**Kick-off: six-axis spray painting arm**

Small finishing shops and training schools want to take the spray gun out of the painter's hand. They order from our catalogue and have no robot technician. We will offer a small floor-mounted six-axis arm, mid-priced: cost matters, but not ahead of safety in the booth. Plan for 300 a year.

**What it must do**
- Carry 4 kg at the tool flange, and reach 553 mm from the base axis to the wrist centre.
- Make level strokes 600 mm long at 0.4 m/s.
- Swing at least 300° about its base.
- Bring two 4 mm air lines at 6 bar, inside the arm, to a point near the forearm for the gun.
- Hold its pose when power fails, and know its position when power returns.
- Survive a full-speed run into the end of its travel with the drives dead, at the cost of cheap wearing parts only.
- Let the customer restore the zero of any axis to 0.15° after a repair.

**Limits**
- Parked: 600 mm long, 200 mm wide, 750 mm high. Mass under 35 kg, for two people to lift.
- Booth air holds flammable mist, thinners and gun wash (ketones and esters). IP65. It must be fit for later approval under IEC 60079; the approval is a separate project.

**What it meets**
- Pedestal: four M8 threads on a 135 mm square, and two 6 mm pins, 49 mm ahead of the centre and 72 mm to each side.
- Tool: ISO 9409-1-31.5-4-M5.
- Our cabinet, outside the booth: six 200 V servo channels of up to 400 W, 24 V, and clean air.

We have machining centres, lathes, a saw, a paint line and assembly benches. Suppliers cover moulding, castings of all kinds, forging, sheet metal, heat treatment, plating, gears, rubber and electronics.

---

**What 4 kg at full stretch asks of each joint**

The links are 240 mm from shoulder to elbow and 293 mm on to the wrist centre, with the forearm axis 30 mm above the elbow. The shoulder stands 18 mm ahead of the base axis. Reach is 18 + 240 + √(293² + 30²) = 552.5 mm. The flange lies 84 mm beyond the wrist centre.

- **Shoulder:** the payload gives 4 × 9.81 × 0.619 = 24 N m. The links add about 35 N m by estimate, so holding takes about 60 N m. A size 25 strain wave unit is rated 67 and peaks at 157.
- **Elbow:** 4 × 9.81 × 0.379 = 15 N m, about 26 with the links. Size 20 gives 34.
- **Roll and pitch:** 4 × 9.81 × 0.084 = 3.3 N m. Size 14 gives 7.8.
- **Flange:** only an off-centre gun loads it. A size 11 cup set gives 5 N m.
- **Waist:** it lifts nothing, but it swings the stretched arm, so it gets the same unit as the shoulder.

The motors are not the limit. At the shoulder, 1.27 N m × 1.3 (belt) × 100 = 165 N m before losses, and 6000 rpm / 130 = 277°/s against the 240 used. The elbow's 200 W motor gives 0.64 × 80 = 51 N m.

**Keeping the arm under 200 mm wide**

Motors in line with their reducers would be simplest. At the shoulder the reducer's input end lies 66.5 mm from the mid-plane. A 108 mm motor behind it would end at 175 mm, where half the permitted width is 100. So the first five motors stand off their joint axes and drive the reducers by 3 mm pitch toothed belts; at waist and roll this keeps the middle free for cables. Motor 6 is short enough to sit in line in the wrist.

The shoulder, elbow and pitch joints are forks: a crossed-roller reducer on one side, a 40 × 52 × 7 ball bearing on the other. An overhung arm would save the second bearing and a casting. The fork wins because the idle side leaves a large hole for cables, well away from the belts.

**Cables out of the paint**

A cable bundle outside the arm would collect paint and drip on the work. The harness therefore runs through the joints: a 24 mm tube in the waist reducer, a 32 mm bore at the shoulder, 30 mm at the elbow, an 11 mm tube at the roll and a hollow ring at the pitch. Clamps and clips hold it between loops. The elbow and roll loops are the hardest worked: 113° over 315 mm is 359° a metre, and 180° over 503 mm is 358°, so I specify fine-stranded ETFE wire rated for 360.

**Flammable mist**

Flameproof cases round six motors would add mass at the far end of the arm. Intrinsic safety cannot carry 400 W. I choose a purged, pressurised housing to IEC 60079-2. A hose blows clean air into the wrist; the air returns through every link and leaves by a valve in the rear panel. A flow switch there proves the purge, and a pressure switch cuts power below 1 mbar. The two encoder cells stay live without purge, so their circuit must be intrinsically safe. Current limiters on the board would leave the cells' leads unprotected, so each is potted to its cell, a short one that leaves room for it.

FKM swells in ketones, so the shaft lips and gaskets are PTFE, and the O-rings at neck and wrist FFKM. FKM is kept for sheltered places: the wrist bush, and the O-rings under the base and the first three reducers.

**Running into the stops**

The danger is the rotor, which is braked through the reducer. At 270°/s the shoulder's links and rotor would bring ½ × (2.93 + 1.43) × 4.71² = 48 J, with estimated inertias. Hard stops would break the reducer, so each end has two polyurethane buffers, 20 mm across and 25 high, at a lever of 68 mm. At an estimated 727 N/mm the pair would give √(2 × 48 / 727 000) = 11.5 mm. Metal meets 10.5° after first contact, or 12.5 mm. The stretched arm's weight, 882 N there, would make the stroke (882 + √(882² + 2 × 727 000 × 48)) / 727 = 12.8 mm. So the controller holds the shoulder to 240°/s: ½ × (2.93 + 1.43) × 4.19² = 38 J, and (882 + √(882² + 2 × 727 000 × 38)) / 727 = 11.5 mm. The polyurethane stiffens as it closes, so I count on 9.3 kN, or 4.7 a buffer.

The buffers enter pockets in the upper arm with 7 mm walls behind them. The elbow has a polyurethane pad at one end and two smaller buffers at the other. At the waist, a lug meets a padded post of soft steel that bends and is renewed.

**Castings for the links, simpler work for the rest**

The bought drives weigh 12.7 kg. Iron links are out: at equal walls, even 10 kg of aluminium would become 27 kg. At 300 a year, die-casting tools are hard to repay, and milling hollow links from solid wastes most of the block. So the base, links and larger covers are sand-cast in A356, with thin walls of 3.5 to 5 mm, 1.2° draft and 2 mm of stock on machined faces. Those that carry the arm go out for T6. Bearing side pieces are placed by two dowels, one in a slot, so the dowels' spacing may vary.

Small covers are milled from 6061 plate. Hubs and wrist housings are turned or milled. Motor plates are laser-cut steel, because their 3 or 4 mm must hold threads. The turret's lid and the flat closing plates are laser-cut aluminium; gaskets are cut from expanded PTFE.

**What we buy**

Reducers, belts, motor pulleys, bearings, seals, buffers, connectors and servos. Each servo has a spring-applied brake and an absolute encoder; two lithium cells keep the turn counts. The servos are short frames with sunk sockets, made to order. Motor 2 clears the turret's near wall by only 1.5 mm. A turret 20 mm wider would still meet the brief and might take a stock motor there; I keep the narrow one for mass and pay with a special.

**Building and servicing it**

Assembly runs from the floor up: motor 1, reducer 1, turret, then each link in turn, with the tested harness drawn up as each joint closes. The flange's drive is built on the bench and pushed in from below. Belt 1 is set through the bottom hatch, belt 4 from outside at two screws, and the others under their covers. Each joint has three reamed 3 mm holes in a row for a gauge that fits only at zero, or at the flange a whole turn from it. The brakes can be released one at a time: the axis is chosen at the cabinet, and a button on the rear panel frees it.

**Check against the brief**

- **Payload 4 kg:** met in static torque at every joint, with the load's centre at the flange face. The shoulder is tightest, about 60 of 67 N m by estimate. Before release the links' share must be worked out from weighed parts, and the torque while accelerating set against the reducers' peaks.
- **Reach 553 mm:** met to the rounded figure, 552.5.
- **Strokes at 0.4 m/s:** met only where the forearm slopes enough at mid-stroke. With the flange 430 mm out it must slope at least 12.4°; at 520 mm high it dips 16.4°: the waist turns at 0.4 / 0.346 = 66°/s and the roll at 66 / sin 16.4° = 235 of its 308°/s. Missed where the forearm lies level, since roll and flange axes then line up. Panels must be placed accordingly. Will the buyer accept that, or should we add an angled gun bracket, which moves the gap to other heights?
- **Swing 300°:** met, 340°.
- **Air lines:** met, two 4 mm hoses inside the arm to two ports on top of the elbow, with fittings rated 10 bar against the 6 asked.
- **Holding:** to be tested; the shoulder's brake must hold 60 / 130 = 0.46 N m.
- **Position after power loss:** met by battery-backed encoders: 2 × 1.65 Ah / 0.2 mA = 16 500 hours with the cabinet off.
- **Parked size:** met, 496 × 169 × 665 mm without plugged cables.
- **Mass:** 27 kg by estimate; to be weighed.
- **End-stop crash:** to be tested at waist, shoulder and elbow. The shoulder is held to 240°/s, since it would miss by estimate at 270. With the arm folded and bare, the shoulder reducer is estimated to see 275 N m of its 284 limit at 270°/s, and 275 × 240 / 270 = 244 at 240. At 375°/s the elbow's reducer would see 141 N m, over the 127 usual for size 20 at 80 to 1, so the elbow is held to 300°/s: 141 × 300 / 375 = 113 N m. Missed at roll and pitch, which have no hard stops: run past their range, they can damage the harness. Both need padded stops, at the cost of some roll range; the load on their reducers is to be worked out. The flange has none either, but no lead of the arm crosses that joint. The gun's own hoses do, so the slack they need for an overrun must be worked out. How the exposed polyurethane stands up to solvent is also to be tested. Ketones and esters soften it, so before release the manual must say, from this test, how often buffers and pads are renewed. The model that follows has neither the stops for roll and pitch, which must be in it before release, nor the gun bracket.
- **Zero to 0.15°:** met on paper, 0.05° on the first three axes and 0.12° at the wrist. The gauge itself isn't in the model yet, and the customer must get one.
- **IP65 and purge:** to be tested; no approval is claimed. Fitness for a later one isn't shown: the cells' circuit, with the board and encoders it feeds, must first be proved intrinsically safe.
- **Pedestal and tool faces:** met, with four 10 mm holes for M8 on a 135 mm square, two 6 H7 holes 49 mm ahead and 72 mm to each side, and four M5 threads on a 31.5 mm circle.
- **Harness life:** to be tested, with almost no margin on twist at waist, elbow and roll.
- **Cost:** not costed.

design.py (build123d, millimetres) builds the pieces and their assembly, and ends with product, the parts list, where each made piece names the folder of its shop programs. Its other words: bodies: what moves as one, the first standing still; joins: how the copies of a body hold; joints: a tree, each at 0 in the pose drawn; couples: gears, screws, belts and cables; cables: drawn only; order: each copy with the way it comes from, and how far; show: about six seconds of the product at work; stands: false if it is held, hung or bolted down; mounted: what a wall, door or bench holds; yearly: how many are made in a year; spec: the ratings, loads, sizes and flows of such a product; drives: what moves each axis; tools: tool points with their payload. Part 1 of 5:

FILE: design.py
"""Six-axis spray painting arm: 4 kg payload, 553 mm to the wrist centre."""
import math
from functools import cache
from typing import NamedTuple

from build123d import *



# ---------------------------------------------------------------- axes
SHOULDER_AT = (18, 337)  # axis 2, ahead of axis 1 and above the floor
UPPER_ARM = 240  # axis 2 to axis 3
ELBOW_OFFSET = 30  # axis 3 to axis 4
FOREARM = 293  # axis 3 to the wrist centre
TOOL = 84  # wrist centre to the flange face
SHOULDER_RANGE, ELBOW_RANGE = (-85, 125), (-165, 60)  # degrees from the drawn pose
FLOOR = Location()
SHOULDER = Pos(SHOULDER_AT[0], 0, SHOULDER_AT[1])
ELBOW = SHOULDER * Pos(0, 0, UPPER_ARM)
WRIST = ELBOW * Pos(FOREARM, 0, ELBOW_OFFSET)
CENTRE = [(0, 0)]

# ---------------------------------------------------------------- shop sizes
DRAFT = 1.2  # degrees, on sand castings
STOCK = 2  # on machined faces of castings
LEAD = 0.5  # lead-in chamfer of bores and spigots
EDGE_BREAK = 0.3  # milled on the square outer edges of the castings' joint faces; not drawn
FIT = 0.04  # comes off a spigot that slides into its pilot bore
SNUG = 0.01  # comes off the spigots that centre the cup set
TIGHT = 0.02  # comes off the bore of a pressed bearing or dowel
SEAL_TIGHT = 0.15  # the case of a lip seal is this much over its bore, ISO 6194-1
GASKET, GASKET_GAP = 1, 0.8  # soft sheet of expanded PTFE, and what it is squeezed to
PITCH = {2: 0.4, 2.5: 0.45, 3: 0.5, 4: 0.7, 5: 0.8, 6: 1, 8: 1.25}
CLEAR = {2: 2.4, 2.5: 2.9, 3: 3.4, 4: 4.5, 5: 5.5, 6: 6.6}
HEAD = {2: (3.8, 1.5), 2.5: (4.5, 2), 3: (5.5, 2.5), 4: (7, 3), 5: (8.5, 4), 6: (10, 5)}  # ISO 4762: across, key
BUTTON = {3: (5.7, 2), 4: (7.6, 2.5)}  # ISO 7380: across, key
UP, DOWN = (Align.CENTER, Align.CENTER, Align.MIN), (Align.CENTER, Align.CENTER, Align.MAX)


def ring(pcd, count, start=None, at=(0, 0)):
    """Spots on a bolt circle, straddling the axes unless a start angle is given."""
    turns = [math.radians((180 / count if start is None else start) + k * 360 / count) for k in range(count)]
    return [(at[0] + pcd / 2 * math.cos(t), at[1] + pcd / 2 * math.sin(t)) for t in turns]


def pairs(*spots):
    """Each spot and its mirror image in the first coordinate."""
    return [(s * a, b) for a, b in spots for s in (-1, 1)]


def flipped(spots):
    return [(b, a) for a, b in spots]


def on_x(x, way, spots):
    """Places at spots (y, z) on a face that looks along way * x."""
    return [Location((x, y, z), (0, 90 * way, 0)) for y, z in spots]


def on_y(y, way, spots):
    return [Location((x, y, z), (-90 * way, 0, 0)) for x, z in spots]


def on_z(z, way, spots):
    return [Location((x, y, z), (90 - 90 * way, 0, 0)) for x, y in spots]


def radial(axis, turn, r):
    """A place on a round face, this far round from the x of its axis."""
    return axis * Rot(0, 0, turn) * on_x(r, 1, CENTRE)[0]


def sunk(places, deep):
    return [p * Pos(0, 0, -deep) for p in places]


def beyond(ends, more):
    """The turns of a joint about y, this many degrees beyond each end of its range."""
    return [Rot(0, end + way * more, 0) for end, way in zip(ends, (-1, 1))]


class Screws(NamedTuple):
    """A set of screws: the seats of their heads, thread, length, length through the clamped pieces, counterbore."""
    name: str
    seats: list
    d: float
    length: float
    grip: float
    pocket: float = 0
    kind: str = "ISO4762"

    @property
    def mouths(self):
        return sunk(self.seats, self.grip)

    @property
    def thread(self):
        return self.length - self.grip + 2 * PITCH[self.d]

    @property
    def copies(self):
        return [f"{self.name}-{k + 1}" for k in range(len(self.seats))]


class Seat(NamedTuple):
    """A machined round recess: its mouth, diameter, depth and lead-in."""
    places: list
    d: float
    deep: float
    lead: float = 0


# ---------------------------------------------------------------- bought drive units
class Reducer(NamedTuple):
    """Hollow strain wave unit. Its flange seats on z = 0, the output looks up, the input end down."""
    size: int
    od: float
    flange: float
    pcd: float
    count: int
    screw: float
    body: float
    depth: float
    out_z: float
    out_d: float
    out_pcd: float
    out_count: int
    out_screw: float
    bore: float
    shaft: float
    in_z: float
    in_d: float
    in_pcd: float


class Servo(NamedTuple):
    """Short AC servo with brake and absolute encoder. Its flange face is z = 0, the shaft looks up, the sockets along x or, at 0, out of the rear end."""
    frame: float
    length: float
    pilot: float
    pcd: float
    screw: float
    flange: float
    shaft: float
    out: float
    sockets: float

    def socket(self, kind):
        """The mouth of the socket for the power lead P or the encoder lead E."""
        y = SOCKET_Y if kind == "P" else -SOCKET_Y
        return (on_x(self.frame / 2, 1, [(y, -self.sockets)]) if self.sockets else on_z(-self.length, -1, [(0, y)]))[0]


class Belt(NamedTuple):
    """HTD 3M stage: teeth of belt, driven pulley and motor pulley, and the width."""
    teeth: int
    driven: int
    driver: int
    width: float

    @property
    def radii(self):
        return [n * BELT_PITCH / math.tau for n in (self.driven, self.driver)]

    @property
    def centres(self):
        (a, b), length = self.radii, self.teeth * BELT_PITCH
        half = (length - math.pi * (a + b)) / 4
        return half + math.sqrt(half ** 2 - (a - b) ** 2 / 2)

    @property
    def lean(self):
        return math.asin((self.radii[0] - self.radii[1]) / self.centres)

    @property
    def run(self):
        return self.centres * math.cos(self.lean)


class Clip(NamedTuple):
    """Nylon P-clip for an M4 screw: what it grips, and how far from the screw."""
    d: float
    arm: float

    def loop(self, y=0):
        """A point on the axis of its loop."""
        return Pos(-self.arm, y, self.d / 2 + CLIP_T)


UNIT25 = Reducer(25, 115, 9, 102, 12, 4, 90, 27.5, 21, 76, 57, 12, 4, 29, 35, 33.5, 42, 35.5)
UNIT20 = Reducer(20, 95, 8, 84, 12, 3, 74, 25.5, 19, 62, 46, 8, 4, 21, 26, 31.5, 34, 27.5)
UNIT14 = Reducer(14, 74, 7, 64, 8, 3, 54, 26, 19, 45, 34, 8, 3, 14, 18, 32.5, 27, 20.5)
GEARHEAD14 = Reducer(14, 68, 8, 58, 4, 4, 48, 22, 18, 38, 17, 8, 3, 0, 8, 32.5, 8, 0)  # solid input shaft, flange below the seat; its case is 40 long round a cup set of 50 x 28.5
OUTPUT_PROUD = 3  # the output of a hollow unit stands this far above its housing
GEARHEAD_SQUARE, GEARHEAD_REAR, GEARHEAD_PILOT = 53, 50, 8  # across its flange, across its circular spline and input cover, length of its pilot
SERVO400 = Servo(60, 108, 50, 70, 4, 6, 14, 18, 98)
SERVO200 = Servo(60, 88, 50, 70, 4, 6, 14, 18, 0)
SERVO100 = Servo(40, 90, 30, 46, 3, 5, 8, 13, 34)
PITCH_SERVO = SERVO100._replace(sockets=52)
SERVO50 = Servo(40, 76, 30, 46, 3, 5, 5, 14, 26)
SOCKET_Y = 5  # power socket to one side of a servo's middle, encoder socket to the other
PLUG_NOSE, PLUG_W, PLUG_DEEP, PLUG_PROUD = {"P": 7, "E": 5}, 8, 6, 5  # the two plugs differ in thickness, so that neither goes into the other's socket
BELT_PITCH, BELT_LAND, BELT_BACK = 3, 0.38, 0.8  # pitch line to the lands and to the back
GROOVE_W, GROOVE_DEEP, TOOTH = 2, 1.28, (0.95, 0.45, 1.1)  # pulley grooves; a belt tooth's half widths at root and tip, and its height
KEYS = {14: (5, 9, 4, 6), 8: (3, 5.2, 3, 4)}  # DIN 6885 by shaft: width, top from the axis; the set screw over it
BELT1, BELT2, BELT3 = Belt(78, 52, 40, 9), Belt(119, 52, 40, 9), Belt(125, 42, 42, 9)
BELT4, BELT5 = Belt(70, 36, 36, 6), Belt(100, 24, 24, 6)
PULLEY_SKIRT, WAIST_SKIRT, PULLEY_WEB, PULLEY_LONG = 4.5, 1.5, 3, 10  # ring pulleys on the reducers' input ends; the waist's hangs lower
BELT_OUT = PULLEY_LONG / 2 - PULLEY_SKIRT  # middle of the belt beyond the input end
BIG_REACH, SMALL_REACH = 12, 8.5  # servo flange to the middle of its belt
BIG_PLATE, SMALL_PLATE, PILOT_PLAY = 4, 3, 0.3  # steel motor plates
TRAVEL = 2  # of the slots that tension a belt
SEAM_GAP = 0.7  # a side piece's cast edge stands this far off the milled ledge under it, and its draft adds 0.3
WINDOW_R = 7.2  # corners of the milled windows in which motors 2 and 3 slide
BEARING_BORE, BEARING_OD, BEARING_W, SEAL_W = 40, 52, 7, 5  # 6808-2RS on the idle sides of axes 2, 3 and 5, and a lip seal 40 x 52 x 5 at axes 2 and 3
CORD, HOSE = 1.5, 4  # O-rings, air hoses
LINK_SIDE, CHEEK_IN = 40, 42.5  # half width of the hubs, and of the forks round them
# End stops of shoulder and elbow are of polyurethane, with a long stroke, since the rotors are braked through the reducers
STOP_GAP, OVERRUN = 0.5, 11  # degrees beyond the range: to the stops, and to metal at the shoulder
BUFFER, BUFFER_STUD = (15, 12), (5, 6)  # across, high with its steel plate of 2; thread, length
TALL_BUFFER, TALL_STUD = (20, 25), (6, 8)  # the same, at the shoulder
CLIP_T, CLIP_W = 1.2, 10  # band of a nylon P-clip
CELL_CLIP, BIG_CLIP, SMALL_CLIP = Clip(14.5, 14), Clip(12, 14), Clip(6.5, 12)

# ---------------------------------------------------------------- base
FOOT, FOOT_H, FOOT_CORNER = 160, 17, 6
FOOT_HOLES = on_z(FOOT_H - 0.5, 1, pairs((67.5, 67.5), (67.5, -67.5)))  # four holes of 10 on a 135 square
FOOT_HOLE = 10
FOOT_PADS = Seat(on_z(FOOT_H + 3.5, 1, pairs((82.5, 82.5), (82.5, -82.5))), 63, 4)  # faced for the floor bolts
FOOT_PINS = Seat(on_z(0, -1, [(49, 72), (49, -72)]), 6, 10)  # 6 H7 locating holes
FOOT_NOTCHES, NOTCH_H = [(-29, -19), (1, 29)], 5.5
BASE_TOP, BARREL_FOOT, BARREL_R, BARREL_WALL = 195, 4, (79, 82), 5
BARREL_FRONT, FRONT_R = [(BARREL_FOOT, 77.2), (60, 75), (105, 74.5), (145, 76.5), (175, 81), (200, 86)], 83  # height, reach of the waisted front
HOUSING_X, HOUSING_BLEND = -109, 5  # joint of the rear housing with its cover; its blend into the barrel
HOUSING = [(31, 34, 22), (35, 112, 36), (30, 152, 20), (0, 132, 41), (-30, 152, 20), (-35, 112, 36), (-31, 34, 22), (0, 51, 40)]  # (y, z, radius)
BOLT_RELIEF = (-85, -45, 8, 40, 45)  # over the rear floor bolts, hexagon heads that a ring spanner torques from the side: x, x, z, z, y
ZERO_PAD = (-82, -70, 160, 192, 46)
DECK, DECK_UNDER = 172, 160  # reducer 1 sits on the deck, motor 1 hangs under it
J1_SEAL, J1_SLEEVE = (120, 140, 8), (0.25, 8)  # the lip runs on a hardened sleeve of this wall and width
J1_TRACK = J1_SEAL[0] + 2 * J1_SLEEVE[0]  # the lip is drawn as the sleeve spreads it
BASE_SEATS = [Seat(on_z(BASE_TOP, 1, CENTRE), J1_SEAL[1], J1_SEAL[2], LEAD), Seat(on_z(BASE_TOP, 1, CENTRE), 137, BASE_TOP - DECK),
              Seat(on_z(DECK, 1, CENTRE), UNIT25.body, DECK - DECK_UNDER + STOCK)]
DECK_BACK = 136  # back-faced diameter under the deck
HATCH, HATCH_SEAT = 120, Seat(on_z(0, -1, CENTRE), 146, NOTCH_H)  # opening under the base
SHEET, HATCH_T = 2, 3  # closing plates; the bottom plate
HATCH_PCD, HATCH_RING, HATCH_GROOVE = 136, 124, (2, 1.15)  # the plate seats on metal, over an O-ring in a groove this wide and deep
HATCH_SCREWS = Screws("Bottom plate screw", on_z(NOTCH_H - HATCH_T, -1, ring(HATCH_PCD, 6)), 4, 8, HATCH_T, kind="ISO7380")
REDUCER1 = Pos(0, 0, DECK)
REDUCER1_SCREWS = Screws("Reducer 1 screw", on_z(DECK + UNIT25.flange, 1, ring(UNIT25.pcd, UNIT25.count)), 4, 16, UNIT25.flange)
MOTOR1_Z = DECK - UNIT25.in_z - (PULLEY_LONG / 2 - WAIST_SKIRT) - BIG_REACH  # its pulley runs 3.5 under the reducer
MOTOR1 = Pos(-BELT1.centres, 0, MOTOR1_Z)
MOTOR1_WELL = (54, 12.5)  # cored in the floor under its encoder: diameter, height
PILLARS, PILLAR_LONG = flipped(pairs((35.5, -44), (47, -24))), DECK_UNDER - MOTOR1_Z - BIG_PLATE
PILLAR_SCREWS = Screws("Pillar screw", on_z(MOTOR1_Z, -1, PILLARS), 5, 10, BIG_PLATE)  # belt 1 is set at these, through the hatch
PILLAR_STUD, PILLAR_FLATS, PILLAR_THREADS = 8, 8, on_z(DECK, 1, PILLARS)
HANGERS, HANGER = flipped(pairs((47, 27))), (4, 40, 8, 7)  # standoffs for the clips that hold the waist's loop: thread, length, stud, flats
WAIST_CLIPS = [p * Rot(0, 0, turn) for p, turn in zip(on_z(DECK_UNDER - HANGER[1], -1, HANGERS), (90, -90))]
WAIST_CLIP_SCREWS = Screws("Waist clip screw", sunk(WAIST_CLIPS, -2 * CLIP_T), 4, 8, 2 * CLIP_T, kind="ISO7380")
WEB_X, WEB_T, WEB_FOOT = -95, 10, 114  # web in the rear housing that carries board and cells
BOARD, BOARD_T, BOARD_Z, BOARD_POST = (60, 42), 1.6, 137, 6
BOARD_HOLES = pairs((26, 17), (26, -9))
PLUGS, PLUG_HIGH = sorted(pairs((7.75, -17.6), (15.5, -5.6), (23.25, -17.6))), 2  # latching encoder plugs, in two rows that look down
HEADER, CELL_PLUGS, HEADER_HIGH = (-4, 3), pairs((16, 15)), 8  # header, plugs of the cells
BOARD_SPOTS = [(y, BOARD_Z + z) for y, z in BOARD_HOLES]
BOARD_SCREWS = Screws("Board screw", on_x(WEB_X - BOARD_POST - BOARD_T, -1, BOARD_SPOTS), 3, 5, BOARD_T)
BOARD_STUDS = Screws("Board standoff", on_x(WEB_X, -1, BOARD_SPOTS), 3, 6, 0)
CELL_D, CELL_LONG, CELL_Y, CELL_Z = CELL_CLIP.d, 50, 40, 127  # ER14335 cells in P-clips: 33.5 of cell, and its potted current limiter above
CLIP_SCREWS = Screws("Cell clip screw", on_x(WEB_X - 2 * CLIP_T, -1, pairs((CELL_Y + CELL_CLIP.arm, CELL_Z))), 4, 8, 2 * CLIP_T, kind="ISO7380")
LUG_T, LUG_LONG = 0.8, 14  # ring terminals of the earth leads
EARTH_SCREWS = Screws("Earth screw", on_x(WEB_X - LUG_T, -1, [(0, WEB_FOOT + 6)]), 4, 6, LUG_T, kind="ISO7380")
POST_X, POST_FOOT, POST_TOP, POST_BASE = (-105, -88), 172, 209, (44, 8)  # hard stop of axis 1
POST_SCREWS = Screws("Stop post screw", on_z(POST_FOOT + POST_BASE[1], 1, flipped(pairs((14.5, sum(POST_X) / 2)))), 6, 16, POST_BASE[1])
# The post's head is a wedge, so that the turret's lug lands flat on a pad and meets no corner. A pad takes 4 J. At full speed, stretched and loaded, links and rotors bring 35 J:
# the stem, of soft hot-rolled steel, hinges at 3 to 4 kN (6 at its tensile limit) and bends about 8, while the lug yields only at 12 kN (6.7 as cast); a bent post is renewed
STOP_AT, PAD, POST_STEM = 170.5, (16, 12, 5), 1.4  # angle at which they meet; polyurethane pad; what the stem is thicker a side
REAR_END, REAR_FLOOR, REAR_FLOOR_T = -147, -130, 10  # the panel lies sunk in the rear cover
REAR_SCOOP = (-180, 213, 78.5)
REAR_SPOTS = pairs((35, 164), (64, 104), (41, 24))
REAR_SCREWS = Screws("Rear cover screw", on_x(HOUSING_X - 7, -1, REAR_SPOTS), 4, 16, 7, 8)
REAR_NOTCHES = Seat(on_x(REAR_END, -1, pairs((68.5, 104), (67, 90), (51.5, 26))), 7, 5)  # in the cover's rim
PANEL, PANEL_Z, PANEL_LAND = (92, 100), 81, 8
PANEL_X = REAR_FLOOR - GASKET_GAP - SHEET
PANEL_HOLES = pairs((41.5, 30), (41.5, -30), (26, 46), (26, -46))
PANEL_SCREWS = Screws("Panel screw", on_x(PANEL_X, -1, [(y, PANEL_Z + z) for y, z in PANEL_HOLES]), 3, 8, SHEET + GASKET_GAP, kind="ISO7380")
POWER_SOCKET, SIGNAL_SOCKET, RELEASE = (-17, 60, 32), (21, 56, 25), (-28, 113, 12)  # y, z, thread
PURGE_VALVE, PURGE_SWITCH, PURGE_SOCKET = (25, 88, 16), (7, 108, 10), (28, 113, 12)  # outlet, pressure switch, and their own socket, 50 from the pins of the others
AIR_INLETS = [(y, 88, 10) for y in (-30, -13, 4)]  # two for the gun, and one that purges the housing
PANEL_EARTH, SERRATED = (-8, 116), (8, 0.5)  # the panel's earth screw, and the washer that bites through its anodising
PANEL_EARTH_SCREWS = Screws("Panel earth screw", on_x(PANEL_X, -1, [PANEL_EARTH]), 4, 8, SHEET + SERRATED[1] + LUG_T, kind="ISO7380")
COVER_EARTH = Seat(on_x(REAR_FLOOR + REAR_FLOOR_T + 1 + STOCK, 1, [(-50, 80)]), 14, STOCK)  # faced boss in the rear cover
COVER_EARTH_SCREWS = Screws("Cover earth screw", sunk(COVER_EARTH.places, COVER_EARTH.deep - LUG_T), 4, 6, LUG_T, kind="ISO7380")

# ---------------------------------------------------------------- turret
SKIRT_R, SKIRT_Z, BROW = 84.5, (196, 215), 229  # the skirt rises to a brow in front
TURRET_SIDE, TURRET_BEVEL, TURRET_WALL = 80, 7, 4.5
CHEEK = [(-50, 170, 14), (110, 170, 14), (110, 214, 14), (92, 267, -37), (48, 334, 40), (*SHOULDER_AT, 70), (-23, 308, 40)]  # (x, z, radius)
TURRET_TAIL = (-84.2, -30, 170, 261)  # the step behind the cheeks
FLARE, FLARE_Z = 22, {"front": 230, -1: 215, 1: 205}  # the skirt widens into the cheeks at this angle from these heights
LUG, LUG_W, LUG_BLEND = [(76, 205, 4.5), (98, 205, 4), (98, 208.5, 4), (76, 217, 4.5)], 8, 2.5  # outline; half its width, and the blend at its root
ZERO_PIP = (-86.5, -78, 198, 206, 5)
RIDGE, ROOF_SLOPE, ROOF_HOLE, ROOF_T = (-9, 273.5), 35, 68, 4  # roof between the cheeks
ROOF = Location((RIDGE[0], 0, RIDGE[1]))
FRONT_ROOF = ROOF * Rot(0, ROOF_SLOPE, 0)
REAR_STOP, FRONT_STOP = Location((-52.5, 0, 275.5), (0, 2, 0)), FRONT_ROOF * Location((54, 0, SHEET), (0, 0, 180))  # on a ledge, and on the lid; their x looks toward the hub
REAR_BUFFERS, FRONT_BUFFERS = ([stop * Pos(0, side * y, 0) for side in (-1, 1)] for stop, y in ((REAR_STOP, 19), (FRONT_STOP, 25)))
LEDGE, STOP_RIB = (20.5, 60, 4), (32, 6, 14.5, 4.5)  # the rear buffers' ledge; length, radius, depth and rounding of the rib under each front one
SHOULDER_BUFFERS = Screws("Shoulder buffer", REAR_BUFFERS + FRONT_BUFFERS, *TALL_STUD, 0)
LEDGE_STUDS, LID_STUDS = SHOULDER_BUFFERS._replace(seats=REAR_BUFFERS), SHOULDER_BUFFERS._replace(seats=FRONT_BUFFERS, grip=SHEET)
TURRET_FLOOR, TURRET_SEAT = 203, 200
TURRET_ROOM = [(-78.2, TURRET_FLOOR), (56, TURRET_FLOOR), (56, 210), (40, 236), (40, 280), (-32, 280), (-56, 255), (-78.2, 255)]  # haunched under both stops
TURRET_NEAR, TURRET_SPLIT, TURRET_SCOOP = -60, 280, 66  # joint with the side piece
TURRET_FAR, FAR_LEDGE, TURRET_PIECE = 55, 201.5, -67  # faces under the two covers
OUTPUT1 = DECK + UNIT25.out_z
SPIGOT_Z = SKIRT_Z[0] - 10
TUBE1_HEAD, TUBE1_OD, TUBE1_BORE = 44, 27, 24
TURRET_SEATS = [Seat(on_z(SPIGOT_Z, -1, CENTRE), UNIT25.body + 3, OUTPUT1 - 2 - SPIGOT_Z), Seat(on_z(OUTPUT1 - 2, -1, CENTRE), UNIT25.out_d, 2, LEAD),
                Seat(on_z(OUTPUT1, -1, CENTRE), TUBE1_HEAD, TURRET_FLOOR - OUTPUT1 + 1)]
TURRET_BACK = 70  # back-faced diameter under the screw heads
TURRET_SCREWS = Screws("Turret screw", on_z(TURRET_SEAT, 1, ring(UNIT25.out_pcd, UNIT25.out_count)), 4, 12, TURRET_SEAT - OUTPUT1)
SEAT2, BOSS2 = 33, 114  # face and diameter of the boss for reducer 2
REDUCER2 = on_y(SEAT2, -1, [SHOULDER_AT])[0]
REDUCER2_SEAT = Seat([REDUCER2], UNIT25.body, TURRET_FAR - SEAT2 + STOCK)
REDUCER2_SCREWS = Screws("Reducer 2 screw", on_y(SEAT2 - UNIT25.flange, -1, ring(UNIT25.pcd, UNIT25.count, at=SHOULDER_AT)), 4, 16, UNIT25.flange)
BELT2_WAY = 246  # degrees from +x toward +z, from axis 2 to its motor
MOTOR2_AT = ring(2 * BELT2.centres, 1, BELT2_WAY, SHOULDER_AT)[0]
MOTOR2 = on_y(TURRET_FAR, 1, [MOTOR2_AT])[0]
MOTOR2_WINDOW = (-32, 32, -31.5, 31.5, CHEEK_IN + 4)  # x, x, z, z from the motor, and the floor
PLATE2_EARS = [(39, -15), (40, 13), (-20, 41)]  # from the motor
PLATE2_SCREWS = Screws("Motor plate 2 screw", on_y(TURRET_FAR + BIG_PLATE, 1, [(MOTOR2_AT[0] + x, MOTOR2_AT[1] + z) for x, z in PLATE2_EARS]), 4, 10, BIG_PLATE)
TURRET_WINDOW = (-2, 38, 231, 252)  # the harness leaves for the near cheek
PIECE2_SPOTS = [(-60, 250), (-26, 273), (38, 266), (20, 225)]  # clear of the gasket's band
PIECE2_SCREWS = Screws("Turret side screw", on_y(TURRET_NEAR - 2.8, -1, PIECE2_SPOTS), 4, 10, 2.8, 8)
PIECE2_PINS, PIN, PIN_DEEP = on_y(TURRET_NEAR, -1, [(-46, 273), (26, 261)]), 4, 6  # ISO 2338 dowels
PIN_SLOT = (PIN + 0.02, PIN + 1)  # a side piece is placed by a reamed hole on one dowel, and clocked by a slot this wide and long on the other
NEAR_ROOM = [(-38, 232, 12), (30, 232, 12), (92, 267, -46.5), (48, 334, 31), (*SHOULDER_AT, 61), (-23, 308, 31)]
FAR_ROOM = [(-51, 213, 6.8), (30, 218, 11.8), (92, 267, -44), (48, 334, 33), (*SHOULDER_AT, 63), (-21, 312, 34), (-66, 287, -12.6), (-50.6, 269, 6.8)]
HEAD_SPOTS = [(46, 386), (6, 391), (-25, 367), (-47, 319), (42.5, 277), (66, 317), (68.5, 354)]
NEAR_SPOTS, FAR_SPOTS = HEAD_SPOTS + [(-34, 220), (32.5, 220)], HEAD_SPOTS + [(-65, 251), (28, 209)]
NEAR_SCREWS = Screws("Shoulder cover screw", on_y(TURRET_PIECE - 6.5, -1, NEAR_SPOTS), 4, 12, 6.5, 10)
FAR_SCREWS = Screws("Shoulder belt cover screw", on_y(TURRET_FAR + 10, 1, FAR_SPOTS), 4, 16, 10, 9)
COVER_WALL, COVER_FLOOR = 3.5, 4
OVAL, OVAL_AT, OVAL_HOLES, OVAL_SLOT = (44, 19), (0, 255), pairs((11.5, 0)), 10  # inspection plate on the near cover
OVAL_FACE = -TURRET_SIDE + 0.5
OVAL_SCREWS = Screws("Oval plate screw", on_y(OVAL_FACE - GASKET_GAP - SHEET, -1, [(OVAL_AT[0] + x, OVAL_AT[1]) for x, _ in OVAL_HOLES]), 2.5, 6, SHEET + GASKET_GAP)
LID, LID_BEND, LID_CORNER = (32.5, 64.5, 80), 2, (29.5, 20)  # rear leg, front leg, width; bend radius; what the rear corners lose in length and width
LID_CUTS = [[(-LID[0], side * LID[2] / 2), (LID_CORNER[0] - LID[0], side * LID[2] / 2), (-LID[0], side * (LID[2] / 2 - LID_CORNER[1]))][::-side] for side in (-1, 1)]
LID_HOLES = flipped(pairs((17, -28))), flipped(pairs((10, 58)))
LID_SCREWS = Screws("Turret lid screw", [ROOF * p for p in on_z(SHEET, 1, LID_HOLES[0])] + [FRONT_ROOF * p for p in on_z(SHEET, 1, LID_HOLES[1])], 3, 6, SHEET, kind="ISO7380")
LEADS = {"P": (3.5, "orange plastic"), "E": (2.5, "green plastic"), "A": (HOSE, "blue plastic")}  # power lead, encoder lead, air hose: diameter, colour
LEAD_GAP, LEAD_GRIP = 0.1, 0.2  # between leads that lie side by side; what a clamp takes off a lead
CLAMP, CLAMP_HOLES, CLAMP_GRIP = (54, 10, 6.8), pairs((23, 0)), 3.6  # harness clamps
COMB = "PEPEPEPEAAA"  # the leads that a clamp takes, along its length
CLAMP2 = on_y(TURRET_PIECE, -1, [(6, 286)])[0]
BEARING_Y = CHEEK_IN + SEAL_W + 2  # inner side of the idle bearings of axes 2 and 3
KEEPERS = ring(58, 3, 90)  # screws whose heads keep an idle bearing in


def clamp_screws(name, place):
    return Screws(name, [place * p for p in on_z(CLAMP_GRIP, 1, CLAMP_HOLES)], 3, 8, CLAMP_GRIP)


def keeper_screws(name, at):
    return Screws(name, on_y(-BEARING_Y - BEARING_W, -1, [(at[0] + x, at[1] + z) for x, z in KEEPERS]), 4, 6, 0, kind="ISO7380")


def idle_seats(at):
    """Lip seal from within, bearing from without, and the shoulder between them."""
    inside, outside = on_y(-CHEEK_IN, 1, [at]), on_y(-BEARING_Y - BEARING_W, -1, [at])
    return [Seat(inside, BEARING_OD, SEAL_W, LEAD), Seat(outside, BEARING_OD - TIGHT, BEARING_W, LEAD), Seat(outside, BEARING_OD - 3.5, BEARING_Y + BEARING_W - CHEEK_IN)]


CLAMP2_SCREWS, KEEPER2_SCREWS = clamp_screws("Shoulder clamp screw", CLAMP2), keeper_screws("Shoulder bearing screw", SHOULDER_AT)

# ---------------------------------------------------------------- upper arm
ELBOW_AT = (0, UPPER_ARM)
ARM = [(0, 0, 62.5), (36, 27, 26), (166.7, 129, -135), (1, 241, 59.5), (-350.7, 140, -300), (-35, 22, 26.5)]
ARM_SIDE, ARM_EDGE, ARM_WALL = 72, 6, 5
ARM_FLARE = (84, 87, 3, 20)  # the hub widens to the fork: heights of foot and brow, and their radii
ARM_SEAM, ARM_NEAR, ARM_SPLIT, ARM_FAR = 100.5, -60, 185, 56
FORK_R = 90  # the fork's floor clears the elbow's web
# The shoulder's buffers enter a pocket in each flank, between two rims. Each is drawn from its stop, with its floor on the buffers
STRIKE_SLOPE = [(50, -3, 4), (10, TALL_BUFFER[1] - 8, 8)]
STRIKES = [(REAR_STOP, STRIKE_SLOPE + [(-13.5, TALL_BUFFER[1] - 8, 8), (-23, 0, 4)]),
           (FRONT_STOP, STRIKE_SLOPE + [(-7, TALL_BUFFER[1] + 12, -12), (-52, -7, 45)])]  # it runs on, deeper, for the turret's brow and the forearm's belly
STRIKE_SIDE, STRIKE_WALL = 36, 7  # half a pocket's width, and the wall behind it
RIM_SCALLOP = (-87.5, 41, 60)  # the rear rims clear the turret's lid: x, z, diameter
FLARE_RELIEF = (41, 104, 0.8)  # the flare's corners clear the cheeks: from this y, up to this z, this far within the cheeks' outline
# The elbow's top meets two buffers over the lid's frame. Its web straddles a pad, which the end of the web's slot squeezes lengthwise
WEB_STOP, ELBOW_PAD = Location((-41.5, 0, 158.5), (0, 10, 0)), (25, 19, 10)  # the heel of the pad's bed in the fork; the pad
PAD_BACK = ((-60, -31), (-10, 10), (150, 167.3))  # x, y and z of the block that beds and backs the pad
PORT_RELIEF = (-43, 163.4, 7.2)  # the air ports dip into the fork's rear lip while the buffers give: x, z, radius
TOP_STOP = Location((-44.6, 0, 163.7), (0, 10, 0))
ELBOW_BUFFERS = Screws("Buffer", [TOP_STOP * p for p in on_z(0, 1, flipped(pairs((29, 0))))], *BUFFER_STUD, 0)
STOP_BOSS = (-43.5, 154.5, 14)  # a rib under them from cheek to cheek: x, z, diameter
NECK_RELIEF, RELIEF_SPAN = Location((-8, 0, UPPER_ARM), (0, 70, 0)), (60, 125)  # the fork's front lip is cut back to this plane, so that the neck lets the pad give
PRY_NOTCHES, PRY = [-29.5, 7], (3, 104, 3)  # in the side piece's seam: width, top, depth
OUTPUT2 = SEAT2 - UNIT25.out_z
ARM_SEATS = [Seat(on_y(LINK_SIDE, 1, CENTRE), UNIT25.od + 3, LINK_SIDE - 18.5), Seat(on_y(18.5, 1, CENTRE), UNIT25.body + 3, 16.5 - OUTPUT2),
             Seat(on_y(OUTPUT2 + 2, 1, CENTRE), UNIT25.out_d, 2, LEAD)]
ARM_FLOOR = OUTPUT2 - 7
ARM_SCREWS = Screws("Upper arm screw", on_y(ARM_FLOOR, -1, ring(UNIT25.out_pcd, UNIT25.out_count)), 4, 12, OUTPUT2 - ARM_FLOOR)
HUB_FLANGE, HUB_T, HUB_PCD, HUB_BORE, HUB_END, HUB_OPENING = 90, 8, 79, 32, 58, 68  # idle hub of axis 2
HUB_SEATS = [Seat(on_y(-LINK_SIDE, -1, CENTRE), HUB_FLANGE, HUB_T, LEAD), Seat(on_y(-LINK_SIDE, -1, CENTRE), HUB_OPENING, LINK_SIDE + ARM_FLOOR)]
HUB_GRIP = 3.8
HUB_SCREWS = Screws("Shoulder hub screw", on_y(HUB_T - LINK_SIDE - HUB_GRIP, -1, ring(HUB_PCD, 6, 0)), 4, 10, HUB_GRIP, 8)
SEAT3, BOSS3 = 36, 94
REDUCER3 = on_y(SEAT3, -1, [ELBOW_AT])[0]
REDUCER3_SEAT = Seat([REDUCER3], UNIT20.body, ARM_FAR - SEAT3 + STOCK)
REDUCER3_SCREWS = Screws("Reducer 3 screw", on_y(SEAT3 - UNIT20.flange, -1, ring(UNIT20.pcd, UNIT20.count, at=ELBOW_AT)), 3, 14, UNIT20.flange)
BELT3_WAY = 265.8
MOTOR3_AT = ring(2 * BELT3.centres, 1, BELT3_WAY, ELBOW_AT)[0]
MOTOR3 = on_y(ARM_FAR, 1, [MOTOR3_AT])[0] * Rot(0, 0, 90)
MOTOR3_WINDOW = (-32, 32, -31.8, 31.1, -14)
PLATE3_EARS = [(28, 39), (2, 41), (-26, 39)]
PLATE3_SCREWS = Screws("Motor plate 3 screw", on_y(ARM_FAR + BIG_PLATE, 1, [(MOTOR3_AT[0] + x, MOTOR3_AT[1] + z) for x, z in PLATE3_EARS]), 4, 10, BIG_PLATE)
ARM_WINDOW, PIECE3_WINDOW = (-29, 13, 108, 179), (-29, 13, 164.5, 182)  # the arm's lays motor 3's plugs open
PIECE3_UPPER, PIECE3_LOWER = [(-38.5, 149), (20.5, 149)], [(-43, 107.5), (24, 107.5)]
PIECE3_SCREWS = Screws("Arm side screw", on_y(ARM_NEAR - 6, -1, PIECE3_UPPER + PIECE3_LOWER), 5, 16, 6, 18)
PIECE3_PINS = on_y(ARM_NEAR, -1, [(-43, 128), (24, 128)])
EGG, EGG_T, EGG_LAND = [(-8, 188, 35), (-97, 262, 150), (*ELBOW_AT, 51.5), (48.5, 223, 100)], 6.2, 6  # the near elbow cover
EGG_SPOTS = [(-15, 283), (28, 276.5), (44.5, 234), (28, 193.5), (-15, 158.5), (-42, 207), (-44.5, 249.5)]
EGG_FACE = ARM_SIDE + GASKET_GAP + EGG_T
EGG_SCREWS = Screws("Elbow cover screw", on_y(3.2 - EGG_FACE, -1, EGG_SPOTS), 3, 10, EGG_FACE - 3.2 - ARM_SIDE, 7.5)
CLAMP3 = on_y(-64, -1, [(-6, 194)])[0]
CLAMP3_SCREWS, KEEPER3_SCREWS = clamp_screws("Elbow clamp screw", CLAMP3), keeper_screws("Elbow bearing screw", ELBOW_AT)
BELT_COVER = [(-41, 90, 9), (22.5, 90, 9), (166.7, 129, -136.5), (1, 241, 57.5), (-350.7, 140, -301.5)]
BELT_LAND_AT, BELT_LAND_R = (-50, 31.5, 80), 9  # x, x and z of the land under it, and its corners
BELT_FACE, BELT_BOSS = 80.5, 4.25  # its outside, and the radius of its screws' bosses
BELT_SPOTS = [(-44, 87), (25.5, 87), (32.5, 176), (52, 241), (27, 285), (-25, 285), (-50, 241), (-45, 176)]
BELT_SCREWS = Screws("Elbow belt cover screw", on_y(ARM_FAR + 10, 1, BELT_SPOTS), 3, 16, 10, 6.5)

# ---------------------------------------------------------------- elbow housing
ROLL_AT = (0, ELBOW_OFFSET)
KNUCKLE = [(-41, -32, 14), (0, 0, 53.5), (62, -35, 10), (83, -14.5, -8), (110, 3.5, 10), (110, 56, 10), (46, -128, 200), (8, 7, 65.5)]
KNUCKLE_EDGE, KNUCKLE_WALL, KNUCKLE_FRONT = 8, 5, 68
KNUCKLE_NEAR, KNUCKLE_SEAM, SIDE_GAP = -34, 77, 1  # joint with the side plate
WEB, WEB_W = [(22, -61.5, 8), (49, -49.5, 19), (63, -24, 9.5), (15, -40, 8)], 18
WEB_EYE = [(43, -58.5, 3.5), (55, -55, 5), (47, -51, 3)]
SLOT_END = WEB_STOP * Location((ELBOW_PAD[0], 0, ELBOW_PAD[2]), (0, -4.5, 0))  # the end of the web's slot meets the pad's top edge, and lies flat on it at half stroke
WEB_SLOT, SLOT_SIDE = [(-48, -12, 2), (6, -11.4, 3), (2, -6.4, -2), (-2, 48, 2), (-48, 48, 2)], 13  # its outline from that edge, and half its width
OUTPUT3 = SEAT3 - UNIT20.out_z
KNUCKLE_SEATS = [Seat(on_y(LINK_SIDE, 1, CENTRE), UNIT20.od + 2, LINK_SIDE - 24), Seat(on_y(24, 1, CENTRE), UNIT20.body + 3, 22 - OUTPUT3),
                 Seat(on_y(OUTPUT3 + 2, 1, CENTRE), UNIT20.out_d, 2, LEAD)]
KNUCKLE_FLOOR = Seat(on_y(8.5, -1, CENTRE), 56, 3)
KNUCKLE_SCREWS = Screws("Elbow housing screw", on_y(11.5, -1, ring(UNIT20.out_pcd, UNIT20.out_count)), 4, 10, OUTPUT3 - 11.5)
SIDE_SPOTS = [(20, 51), (-30, 46), (-49, 12), (-22, -45), (30, -44.5)]
SIDE_SCREWS = Screws("Elbow side screw", on_y(KNUCKLE_NEAR - 2.8, -1, SIDE_SPOTS), 3, 10, 2.8, 6)
SIDE_PINS, SIDE_PIN_DEEP = on_y(KNUCKLE_NEAR, -1, [(-44, 28), (5, -48)]), 8
SIDE_BORE, SIDE_SLEEVE = 30, (35, 17)  # a hardened ring, pressed on the side plate's hub with retaining compound, carries seal and bearing: its bore and width
SEAT4 = 84
REDUCER4 = on_x(SEAT4, 1, [ROLL_AT])[0]
REDUCER4_SEAT = Seat([REDUCER4], UNIT14.body, SEAT4 - KNUCKLE_FRONT + 1)
BELT4_WAY = 255  # degrees from +y toward +z
MOTOR4_AT = ring(2 * BELT4.centres, 1, BELT4_WAY, ROLL_AT)[0]
MOTOR4_X = SEAT4 - UNIT14.in_z - BELT_OUT - SMALL_REACH
MOTOR4 = on_x(MOTOR4_X, 1, [MOTOR4_AT])[0] * Rot(0, 0, 180)
MOTOR4_RELIEF = (1, 9)  # the cored corner behind motor 4 is this much deeper, this far to each side of it
BRACKET_Y, BRACKET_END, BRACKET_Z, BRACKET_BEND, BRACKET_CORNER = 14, 66, (-37, -10.5), 3, 5  # foot of motor 4's bracket
BRACKET_SPOTS = [(60.5, -31.5), (60.5, -20.5)]
BRACKET_PINS, BRACKET_PLAY = on_y(BRACKET_Y, -1, [(53, -35), (53, -12.5)]), 0.03  # the foot slides on two dowels in milled notches, which keep motor 4 within 0.1 degrees of axis 4
BRACKET_PAD = (44, 66.6, -38.3, -7)
BRACKET_SEAT, BRACKET_WASHER = 34, (9, 2)  # belt 4 is set from outside, at two screws in wide holes, under thick washers bedded in sealant
BRACKET_POCKET = [(x, z + way * TRAVEL / 2, 5.7) for (x, z), way in zip(BRACKET_SPOTS, (-1, 1))]
BRACKET_SCREWS = Screws("Motor bracket screw", on_y(BRACKET_SEAT + BRACKET_WASHER[1], 1, BRACKET_SPOTS), 4, 25, BRACKET_SEAT + BRACKET_WASHER[1] - BRACKET_Y)
ELBOW_LID, ELBOW_LID_AT, ELBOW_LID_SEAT, ELBOW_HOLE = (62, 60, 3), (24.5, 0), 68.7, (54, 42)  # flush on top, over belt 4 and motor 4's plugs
ELBOW_LID_HOLES, ELBOW_FRAME = pairs((19.5, 25.5), (19.5, -25.5)), 10  # the frame under it is this thick
ELBOW_LID_PLACE = Pos(*ELBOW_LID_AT, ELBOW_LID_SEAT + GASKET_GAP)
ELBOW_LID_SCREWS = Screws("Elbow lid screw", [ELBOW_LID_PLACE * p for p in on_z(1.3, 1, ELBOW_LID_HOLES)], 3, 8, GASKET_GAP + 1.3, 6, "ISO7380")
PORT_X, PORT_Y, PORT_THREAD, PORT_HEAD = 19.5, 14, 8, (12.5, 4)  # fittings in that lid
PORTS = flipped(pairs((PORT_Y, PORT_X)))  # the air ports stand side by side in front, where their hoses stay out of the upper arm's fork
BLANK_AT, BLANK_LONG, BLANK_SOCKET = (-PORT_X, -PORT_Y), 8, (5, 3)  # the rear fitting swings into the fork, and is a blanking plug
LID_FITTINGS = PORTS + [BLANK_AT]
ELBOW_CLIP = Location((4, 13.5, 41), (0, 0, 90))  # holds the harness between axes 3 and 4
ELBOW_CLIP_HUNG = ELBOW_CLIP * Pos(0, 0, 2 * CLIP_T) * Rot(180, 0, 0)  # its loop hangs, nearly in line with the roll tube
ELBOW_CLIP_SCREWS = Screws("Elbow clip screw", sunk([ELBOW_CLIP], -2 * CLIP_T), 4, 8, 2 * CLIP_T, kind="ISO7380")
NECK, NECK_R, NECK_END = (76, 73), 14, 113.2
NECK_X = SEAT4 + UNIT14.flange
NECK_SEAL = (UNIT14.out_d, 55, 6)
NECK_SCREWS = Screws("Neck cap screw", on_x(NECK_X + 10, 1, ring(UNIT14.pcd, UNIT14.count, at=ROLL_AT)), 3, 25, 10 + UNIT14.flange, 6)
NECK_SEATS = [Seat(on_x(NECK_X, -1, [ROLL_AT]), UNIT14.body, 9.5, LEAD), Seat(on_x(NECK_END, 1, [ROLL_AT]), NECK_SEAL[1], NECK_SEAL[2], LEAD),
              Seat(on_x(NECK_END, 1, [ROLL_AT]), 48, NECK_END - NECK_X)]

# ---------------------------------------------------------------- forearm
ROOT = -179  # the forearm's seam at the neck
OUTPUT4 = SEAT4 + UNIT14.out_z - FOREARM
TONGUE, TONGUE_R, TONGUE_LONG = (44, 63), 3, 14  # the roll hub's tongue lies in a socket of the forearm
TONGUE_RELIEF = 0.3  # its flanks run on into the seal land, so that it seats on the socket's floor alone
TUBE4_HEAD, TUBE4_OD, TUBE4_BORE, TUBE4_LONG = 17, 13, 11, 85
GUIDE_OD, GUIDE_BORE, GUIDE_FLARE = 19, 10.6, 3.5  # acetal trumpet on the tube's rear end, narrower than the tube, so that no lead meets the metal rim
GUIDE_SEAT, GUIDE_LONG, GUIDE_TIGHT = 5, 4, 0.08  # its lengths on the tube and behind it, and its press
ROLL_SCREWS = Screws("Roll hub screw", on_x(OUTPUT4 + 8, 1, ring(UNIT14.out_pcd, UNIT14.out_count)), 3, 12, 8, 6)
ROLL_PILOT = (UNIT14.shaft + 5 - FIT, 0.9)  # lies in the seal seat of the reducer's output
ROLL_SEATS = [Seat(on_x(OUTPUT4 - ROLL_PILOT[1], -1, CENTRE), UNIT14.shaft + 1.5, 3), Seat(on_x(ROOT + TONGUE_LONG, 1, CENTRE), TUBE4_HEAD, 4, LEAD),
              Seat(on_x(ROOT + TONGUE_LONG, 1, CENTRE), TUBE4_OD + 1, ROOT + TONGUE_LONG - OUTPUT4)]
ROOT_SPOTS = flipped(pairs((26, ROOT + TONGUE_LONG / 2)))
ROOT_SCREWS = Screws("Forearm screw", on_y(-28, -1, ROOT_SPOTS) + on_y(28, 1, ROOT_SPOTS), 5, 16, 28 - TONGUE[0] / 2, 12)
FORE_ROWS = [(ROOT - STOCK, 38, 36.5, 14), (-174, 38.5, 37.5, 14), (-156, 44, 42.5, 12), (-140, 48, 46, 9), (-97, 48, 45.5, 8), (-88, 48, 39, 4)]  # x, half width, half height, corner
FORE_ROOM = [(-160, 31, 33, 8), (-140, 37, 40.5, 6), (-93.5, 37, 39, 4), (-92.5, 37, 36, 4)]  # its cored front wall leaves motor 5 room to slide
FORK_IN, FORK_FACE, FORK_END, FORK_ROOT = 33.5, 46, 38, -88
BLACK_REAR, BLACK_FACE, BLACK_WALL, BLACK_EDGE = -139, 62.5, 2.5, 3
BLACK_SPOTS = flipped(pairs((33, -130), (33, -65), (32.5, 0))) + [(32.5, 0)]
BLACK_SCREWS = Screws("Wrist cover screw", on_y(BLACK_FACE - 3.5, 1, BLACK_SPOTS), 3, 20, BLACK_FACE - 3.5 - FORK_FACE, 6)
DEEP_FACE, DEEP_FLOOR, DEEP_BEVEL = 83.5, 3.5, (16, 7)  # the near cover takes gearhead and belt; length and angle of the bevel at its rear end
DEEP_SCREWS = Screws("Wrist belt cover screw", on_y(4.5 - DEEP_FACE, -1, BLACK_SPOTS), 3, 40, DEEP_FACE - 4.5 - FORK_FACE, 6)
BELLY, BELLY_Z = (-139, -96, -28, 28, 5), (-44, -47.5)  # raised land under the forearm
TOP_LID, TOP_AT, TOP_SEAT, TOP_HOLE = (30, 56, 3), (-126, 0), 45, (20, 34)
TOP_HOLES = flipped(pairs((23, -9), (23, 9)))

TOP_SCREWS = Screws("Forearm lid screw", on_z(TOP_SEAT + GASKET_GAP + 1.3, 1, [(TOP_AT[0] + x, y) for x, y in TOP_HOLES]), 3, 6, GASKET_GAP + 1.3, 6, "ISO7380")
SEAT5 = -FORK_FACE
REDUCER5 = on_y(SEAT5, 1, CENTRE)[0]
REDUCER5_SEAT = Seat(on_y(SEAT5, -1, CENTRE), GEARHEAD14.body, -SEAT5 - FORK_IN + 1, LEAD)
REDUCER5_SCREWS = Screws("Reducer 5 screw", on_y(SEAT5 - GEARHEAD14.flange, -1, ring(GEARHEAD14.pcd, GEARHEAD14.count)), GEARHEAD14.screw, 14, GEARHEAD14.flange)
DRIVE_SEAL, IDLE_SEAL5 = (GEARHEAD14.out_d, GEARHEAD14.body, 4), (BEARING_BORE, 50, 4)  # lip seals on both sides of axis 5
BEARING5_Y = FORK_FACE - BEARING_W  # the reducer locates the wrist; the wrist ring floats in this bearing
BEARING5_SEATS = [Seat(on_y(FORK_FACE, 1, CENTRE), BEARING_OD - TIGHT, BEARING_W, LEAD), Seat(on_y(FORK_FACE, 1, CENTRE), BEARING_OD - 3.5, FORK_FACE - FORK_IN + 1),
                  Seat(on_y(FORK_IN, -1, CENTRE), *IDLE_SEAL5[1:])]
KEEPER5_SCREWS = Screws("Wrist bearing screw", on_y(FORK_FACE, 1, flipped([(z, -x) for z, x in KEEPERS])), 4, 6, 0, kind="ISO7380")
MOTOR5_POST = (4, 18, 6, 7)  # four standoffs bring motor 5 out to its belt: thread, length, stud, flats
MOTOR5_X, MOTOR5_Y = -BELT5.centres, -FORK_FACE - MOTOR5_POST[1]
MOTOR5 = on_y(MOTOR5_Y, -1, [(MOTOR5_X, 0)])[0] * Rot(0, 0, 90)  # its plugs stand under the lid
MOTOR5_WINDOWS = {-1: (MOTOR5_X - 22, MOTOR5_X + 21, -21.5, 21.5), 1: (MOTOR5_X - 21, MOTOR5_X + 21, -21, 27.5)}
PLATE5_EARS, PLATE5_NOSE = flipped(pairs((26, -2), (19, 26))), 32
PLATE5_SCREWS = Screws("Motor plate 5 screw", on_y(MOTOR5_Y - SMALL_PLATE, -1, [(MOTOR5_X + x, z) for x, z in PLATE5_EARS]), MOTOR5_POST[0], 10, SMALL_PLATE)
PLATE5_STUDS = Screws("Motor standoff", sunk(PLATE5_SCREWS.mouths, MOTOR5_POST[1]), MOTOR5_POST[0], MOTOR5_POST[2], 0)
REAR_STUDS, FRONT_STUDS = PLATE5_STUDS.seats[:2], PLATE5_STUDS._replace(seats=PLATE5_STUDS.seats[2:])  # the rear two are tapped through into the forearm's room
FORE_WALL = FORK_FACE - FORE_ROOM[-1][1]
JACK, JACK_X, JACK_Y, JACK_LONG = (8, 17, 24), MOTOR5_X + PLATE5_NOSE + 7, MOTOR5_POST[1] + SMALL_PLATE / 2, 12  # block and screw that tension belt 5
JACK_HOLES = flipped(pairs((5, 0)))
JACK_SCREWS = Screws("Tension block screw", on_y(-FORK_FACE - JACK[2], -1, [(JACK_X, z) for _, z in JACK_HOLES]), 3, 30, JACK[2])
CLAMP5 = on_y(FORK_FACE, 1, [(-52, 0)])[0] * Rot(0, 0, 90)
CLAMP5_SCREWS = clamp_screws("Wrist clamp screw", CLAMP5)

# ---------------------------------------------------------------- wrist
WRIST_TOP, WRIST_R, WRIST_DOME, WRIST_FOOT, WRIST_SIDE, WRIST_BOSS = 58, (33, 35), 22, -48, 31.5, 27
WRIST_ROOM, WRIST_IN, WRIST_OPENING = 29, 21.5, 24
OUTPUT5 = SEAT5 + GEARHEAD14.out_z
RING_FOOT, RING_OD, RING_BORE, RING_PCD, RING_WEB = 29.5, BEARING_BORE, 34.5, 29.5, 3  # hollow ring on the idle side of axis 5
BUSH_Y, BUSH_T = RING_FOOT + RING_WEB + 2.5, 5  # rubber bush that grips motor 6's leads and the purge hose in the ring
BUSH_LEADS = {"P": (SOCKET_Y, 0), "E": (-SOCKET_Y, 0), "A": (4, 8)}  # x, z
BUSH_VENT, BUSH_VENTS = 7, pairs((5, -8)) + [(-5, 8)]  # the purge air comes back through these
PURGE_END = (BUSH_LEADS["A"][0], WRIST_IN + 1, BUSH_LEADS["A"][1])  # the purge hose blows round motor 6, at the far end of the housing
MOTOR6_Z, SPIGOT6 = -26, 53
WRIST_SEATS = {-1: [Seat(on_y(-WRIST_SIDE, -1, CENTRE), GEARHEAD14.out_d, WRIST_SIDE + OUTPUT5, LEAD)],
               1: [Seat(on_y(WRIST_SIDE, 1, CENTRE), RING_OD, WRIST_SIDE - RING_FOOT, LEAD), Seat(on_y(WRIST_SIDE, 1, CENTRE), WRIST_OPENING, WRIST_SIDE - WRIST_IN + 1)],
               0: [Seat(on_z(WRIST_FOOT, -1, CENTRE), SPIGOT6, MOTOR6_Z + 4 - WRIST_FOOT, 1)]}
WRIST_SCREWS = Screws("Wrist body screw", on_y(OUTPUT5 + 3.3, 1, ring(GEARHEAD14.out_pcd, GEARHEAD14.out_count, 0)), 3, 8, 3.3)
WRIST_RECESS = Seat(on_y(1 - WRIST_IN, 1, CENTRE), WRIST_OPENING - 0.5, 1 - WRIST_IN - OUTPUT5 - WRIST_SCREWS.grip)  # for their heads
RING_SCREWS = Screws("Wrist ring screw", on_y(RING_FOOT + RING_WEB, 1, ring(RING_PCD, 4)), 2.5, 8, RING_WEB)
STEP_D, STEP_Z, COLLAR_D = 46, (-72, -54), 65  # output housing, and the gear housing's collar over it
SPLINE_Z, SPLINE, SPLINE_PCD, CUP_D, CUP_LONG, CUP_PCD, CUP_BORE = -40, (40, 5), 35, 27.9, 17.2, 12, 6  # cup set 11
ROLLER, ROLLER_Z, SEAL6 = (20, 36, 8), -67, (24, 32, 4)  # crossed roller ring and lip seal
GEAR_BORE, GEAR_RIM = 30.5, -33
NIP = 0.2  # the flange bearing's outer ring stands this far proud, so that the screws clamp it
FLANGE_D, FLANGE_T, FLANGE_PCD, FLANGE_SCREW, FLANGE_RECESS, FLANGE_PIN = 40, 11.5, 31.5, 5, (20, 6), (5, 7)  # ISO 9409-1-31.5-4-M5
FLANGE_THREAD = 8  # blind, so that no screw of the tool reaches the seal
COLLAR_SCREWS = Screws("Gear housing screw", on_z(WRIST_FOOT - 3.2, -1, ring(58, 6, 0)), 2.5, 10, 3.2, 5)
STEP_SCREWS = Screws("Output housing screw", on_z(STEP_Z[1] + 6.5, 1, ring(41, 6)), 2.5, 12, 6.5 + NIP, 5)
SPLINE_SCREWS = Screws("Circular spline screw", on_z(MOTOR6_Z - 2.8, 1, ring(SPLINE_PCD, 6, 0)), 2.5, 16, MOTOR6_Z - 2.8 - SPLINE_Z, 6)
CUP_Z, CUP_BOSS = SPLINE_Z - CUP_LONG, 2.3
CUP_SCREWS = Screws("Flexspline screw", on_z(CUP_Z + CUP_BOSS, 1, ring(CUP_PCD, 6, 0)), 3, 10, CUP_Z + CUP_BOSS - ROLLER_Z - ROLLER[2])
MOTOR6 = Location((0, 0, MOTOR6_Z), (0, 0, 90)) * Rot(180, 0, 0)

# ---------------------------------------------------------------- zeros
# Three reamed H7 holes in a row along each joint: two in one link hold the setting gauge square, and its third pin enters the other link only at the axis's zero.
# With 0.012 of play that is good to 0.05 degrees on axes 1 to 3 and 0.12 on the wrist's axes
ZERO_D, ZERO_DEEP, ZERO_DRILL = 3, 2.5, (2.8, 3)  # as reamed; diameter and depth as drilled
ZEROS = {"Base": [radial(Pos(0, 0, z), 30, r) for z, r in ((188, BARREL_R[1]), (166, 80))],
         "Turret": [radial(Pos(0, 0, 203), 30, SKIRT_R), *on_x(87, 1, [(49, SHOULDER_AT[1])])],
         "Upper arm": on_x(62, 1, [(16, 0), (-28, 0)]) + on_x(-57.5, -1, [(49, UPPER_ARM)]),
         "Elbow housing": on_x(-56.5, -1, pairs((28, 0))),
         "Neck cap": on_z(ELBOW_OFFSET + NECK[1] / 2, 1, [(95, 0), (109, 0)]),
         "Forearm": [*on_z(38, 1, [(-172, 0)]), *(radial(on_y(y, -1, CENTRE)[0], 30, FORK_END) for y in (-40, 40))],
         "Wrist body": [radial(on_y(26, -1, CENTRE)[0], 30, 27.5)],
         "Output housing": on_x(-STEP_D / 2, -1, [(0, -57.5), (0, -68.5)]),
         "Tool flange": on_x(-FLANGE_D / 2, -1, [(0, -76)])}
ARM_ZERO_BOSS, KNUCKLE_ZERO_BOSS = ((46, 70), (-40, -23), (-5, 5)), ((-60, -49.5), (-50, -22), (-5, 10))  # behind the holes in thin walls: x, y, z


def motor_screws(name, motor, servo, plate, kind="ISO4762"):
    return Screws(name, [motor * p for p in on_z(-servo.flange, -1, ring(servo.pcd, 4))], servo.screw, servo.flange + plate, servo.flange, kind=kind)


MOTOR1_SCREWS, MOTOR2_SCREWS = motor_screws("Motor 1 screw", MOTOR1, SERVO400, BIG_PLATE), motor_screws("Motor 2 screw", MOTOR2, SERVO400, BIG_PLATE, "ISO7380")
MOTOR3_SCREWS, MOTOR4_SCREWS = motor_screws("Motor 3 screw", MOTOR3, SERVO200, BIG_PLATE), motor_screws("Motor 4 screw", MOTOR4, SERVO100, SMALL_PLATE)
MOTOR5_SCREWS, MOTOR6_SCREWS = motor_screws("Motor 5 screw", MOTOR5, PITCH_SERVO, SMALL_PLATE), motor_screws("Motor 6 screw", MOTOR6, SERVO50, 5)


class Stage(NamedTuple):
    """A belt from a servo to a reducer's input; both shafts stand so that their pulleys mesh with it."""
    name: str
    reducer: Location
    unit: Reducer
    motor: Location
    servo: Servo
    belt: Belt

    @property
    def reach(self):
        return BIG_REACH if self.servo.frame > SERVO100.frame else SMALL_REACH

    @property
    def plane(self):
        """The middle of the belt, with x toward the servo."""
        pulley = (self.reducer.inverse() * self.motor * Pos(0, 0, self.reach)).position
        return self.reducer * Pos(0, 0, pulley.Z) * Rot(0, 0, math.degrees(math.atan2(pulley.Y, pulley.X)))

    def meshed(self, place, angle):
        groove = Plane(self.plane * Rot(0, 0, math.degrees(angle))).x_dir
        return Plane(place.position, groove, Plane(place).z_dir).location

    @property
    def input(self):
        return self.meshed(self.reducer, math.pi / 2 - self.belt.lean)

    @property
    def rotor(self):
        return self.meshed(self.motor, math.pi / 2 - self.belt.lean - (-self.belt.run % BELT_PITCH) / self.belt.radii[1])

    @property
    def driver(self):
        return self.rotor * Pos(0, 0, self.reach)

    @property
    def driven(self):
        return self.input * Pos(0, 0, -self.unit.in_z) * Rot(180, 0, 0) if self.unit.bore else self.meshed(self.plane, math.pi / 2 - self.belt.lean)

    @property
    def screws(self):
        return Screws(f"Pulley {self.name} screw", [self.driven * p for p in on_z(PULLEY_WEB, 1, ring(self.unit.in_pcd, 6, 0))], 3, 6, PULLEY_WEB)


STAGE1, STAGE2 = Stage("1", REDUCER1, UNIT25, MOTOR1, SERVO400, BELT1), Stage("2", REDUCER2, UNIT25, MOTOR2, SERVO400, BELT2)
STAGE3, STAGE4 = Stage("3", REDUCER3, UNIT20, MOTOR3, SERVO200, BELT3), Stage("4", REDUCER4, UNIT14, MOTOR4, SERVO100, BELT4)
STAGE5 = Stage("5", REDUCER5, GEARHEAD14, MOTOR5, PITCH_SERVO, BELT5)


def ring_groove(seat):
    """Face groove for an O-ring round a reducer's body, at the mouth of its bore."""
    return Seat(seat.places, seat.d + 4.2, 0.77 * CORD)


# ================================================================ sketches and features
def outline(circles, inset=0):
    """The face within a band laid anticlockwise round circles (x, y, radius); a negative radius is a hollow."""
    hubs = [(Vector(x, y), r - inset) for x, y, r in circles]
    turns = [math.atan2((b - a).Y, (b - a).X) - math.acos((p - q) / (b - a).length) for (a, p), (b, q) in zip(hubs, hubs[1:] + hubs[:1])]
    at = lambda k, t: hubs[k][0] + Vector(math.cos(t), math.sin(t)) * hubs[k][1]
    edges = []
    for k, (_, r) in enumerate(hubs):
        sweep = (turns[k] - turns[k - 1]) % math.tau - (math.tau if r < 0 else 0)
        edges.append(Edge.make_three_point_arc(at(k, turns[k - 1]), at(k, turns[k - 1] + sweep / 2), at(k, turns[k])))
        edges.append(Edge.make_line(at(k, turns[k]), at((k + 1) % len(hubs), turns[k])))
    return Face(Wire(edges))


def corners(x0, x1, y0, y1, r):
    return [(x0 + r, y0 + r, r), (x1 - r, y0 + r, r), (x1 - r, y1 - r, r), (x0 + r, y1 - r, r)]


def centred(w, h, r, at=(0, 0)):
    return corners(at[0] - w / 2, at[0] + w / 2, at[1] - h / 2, at[1] + h / 2, r)
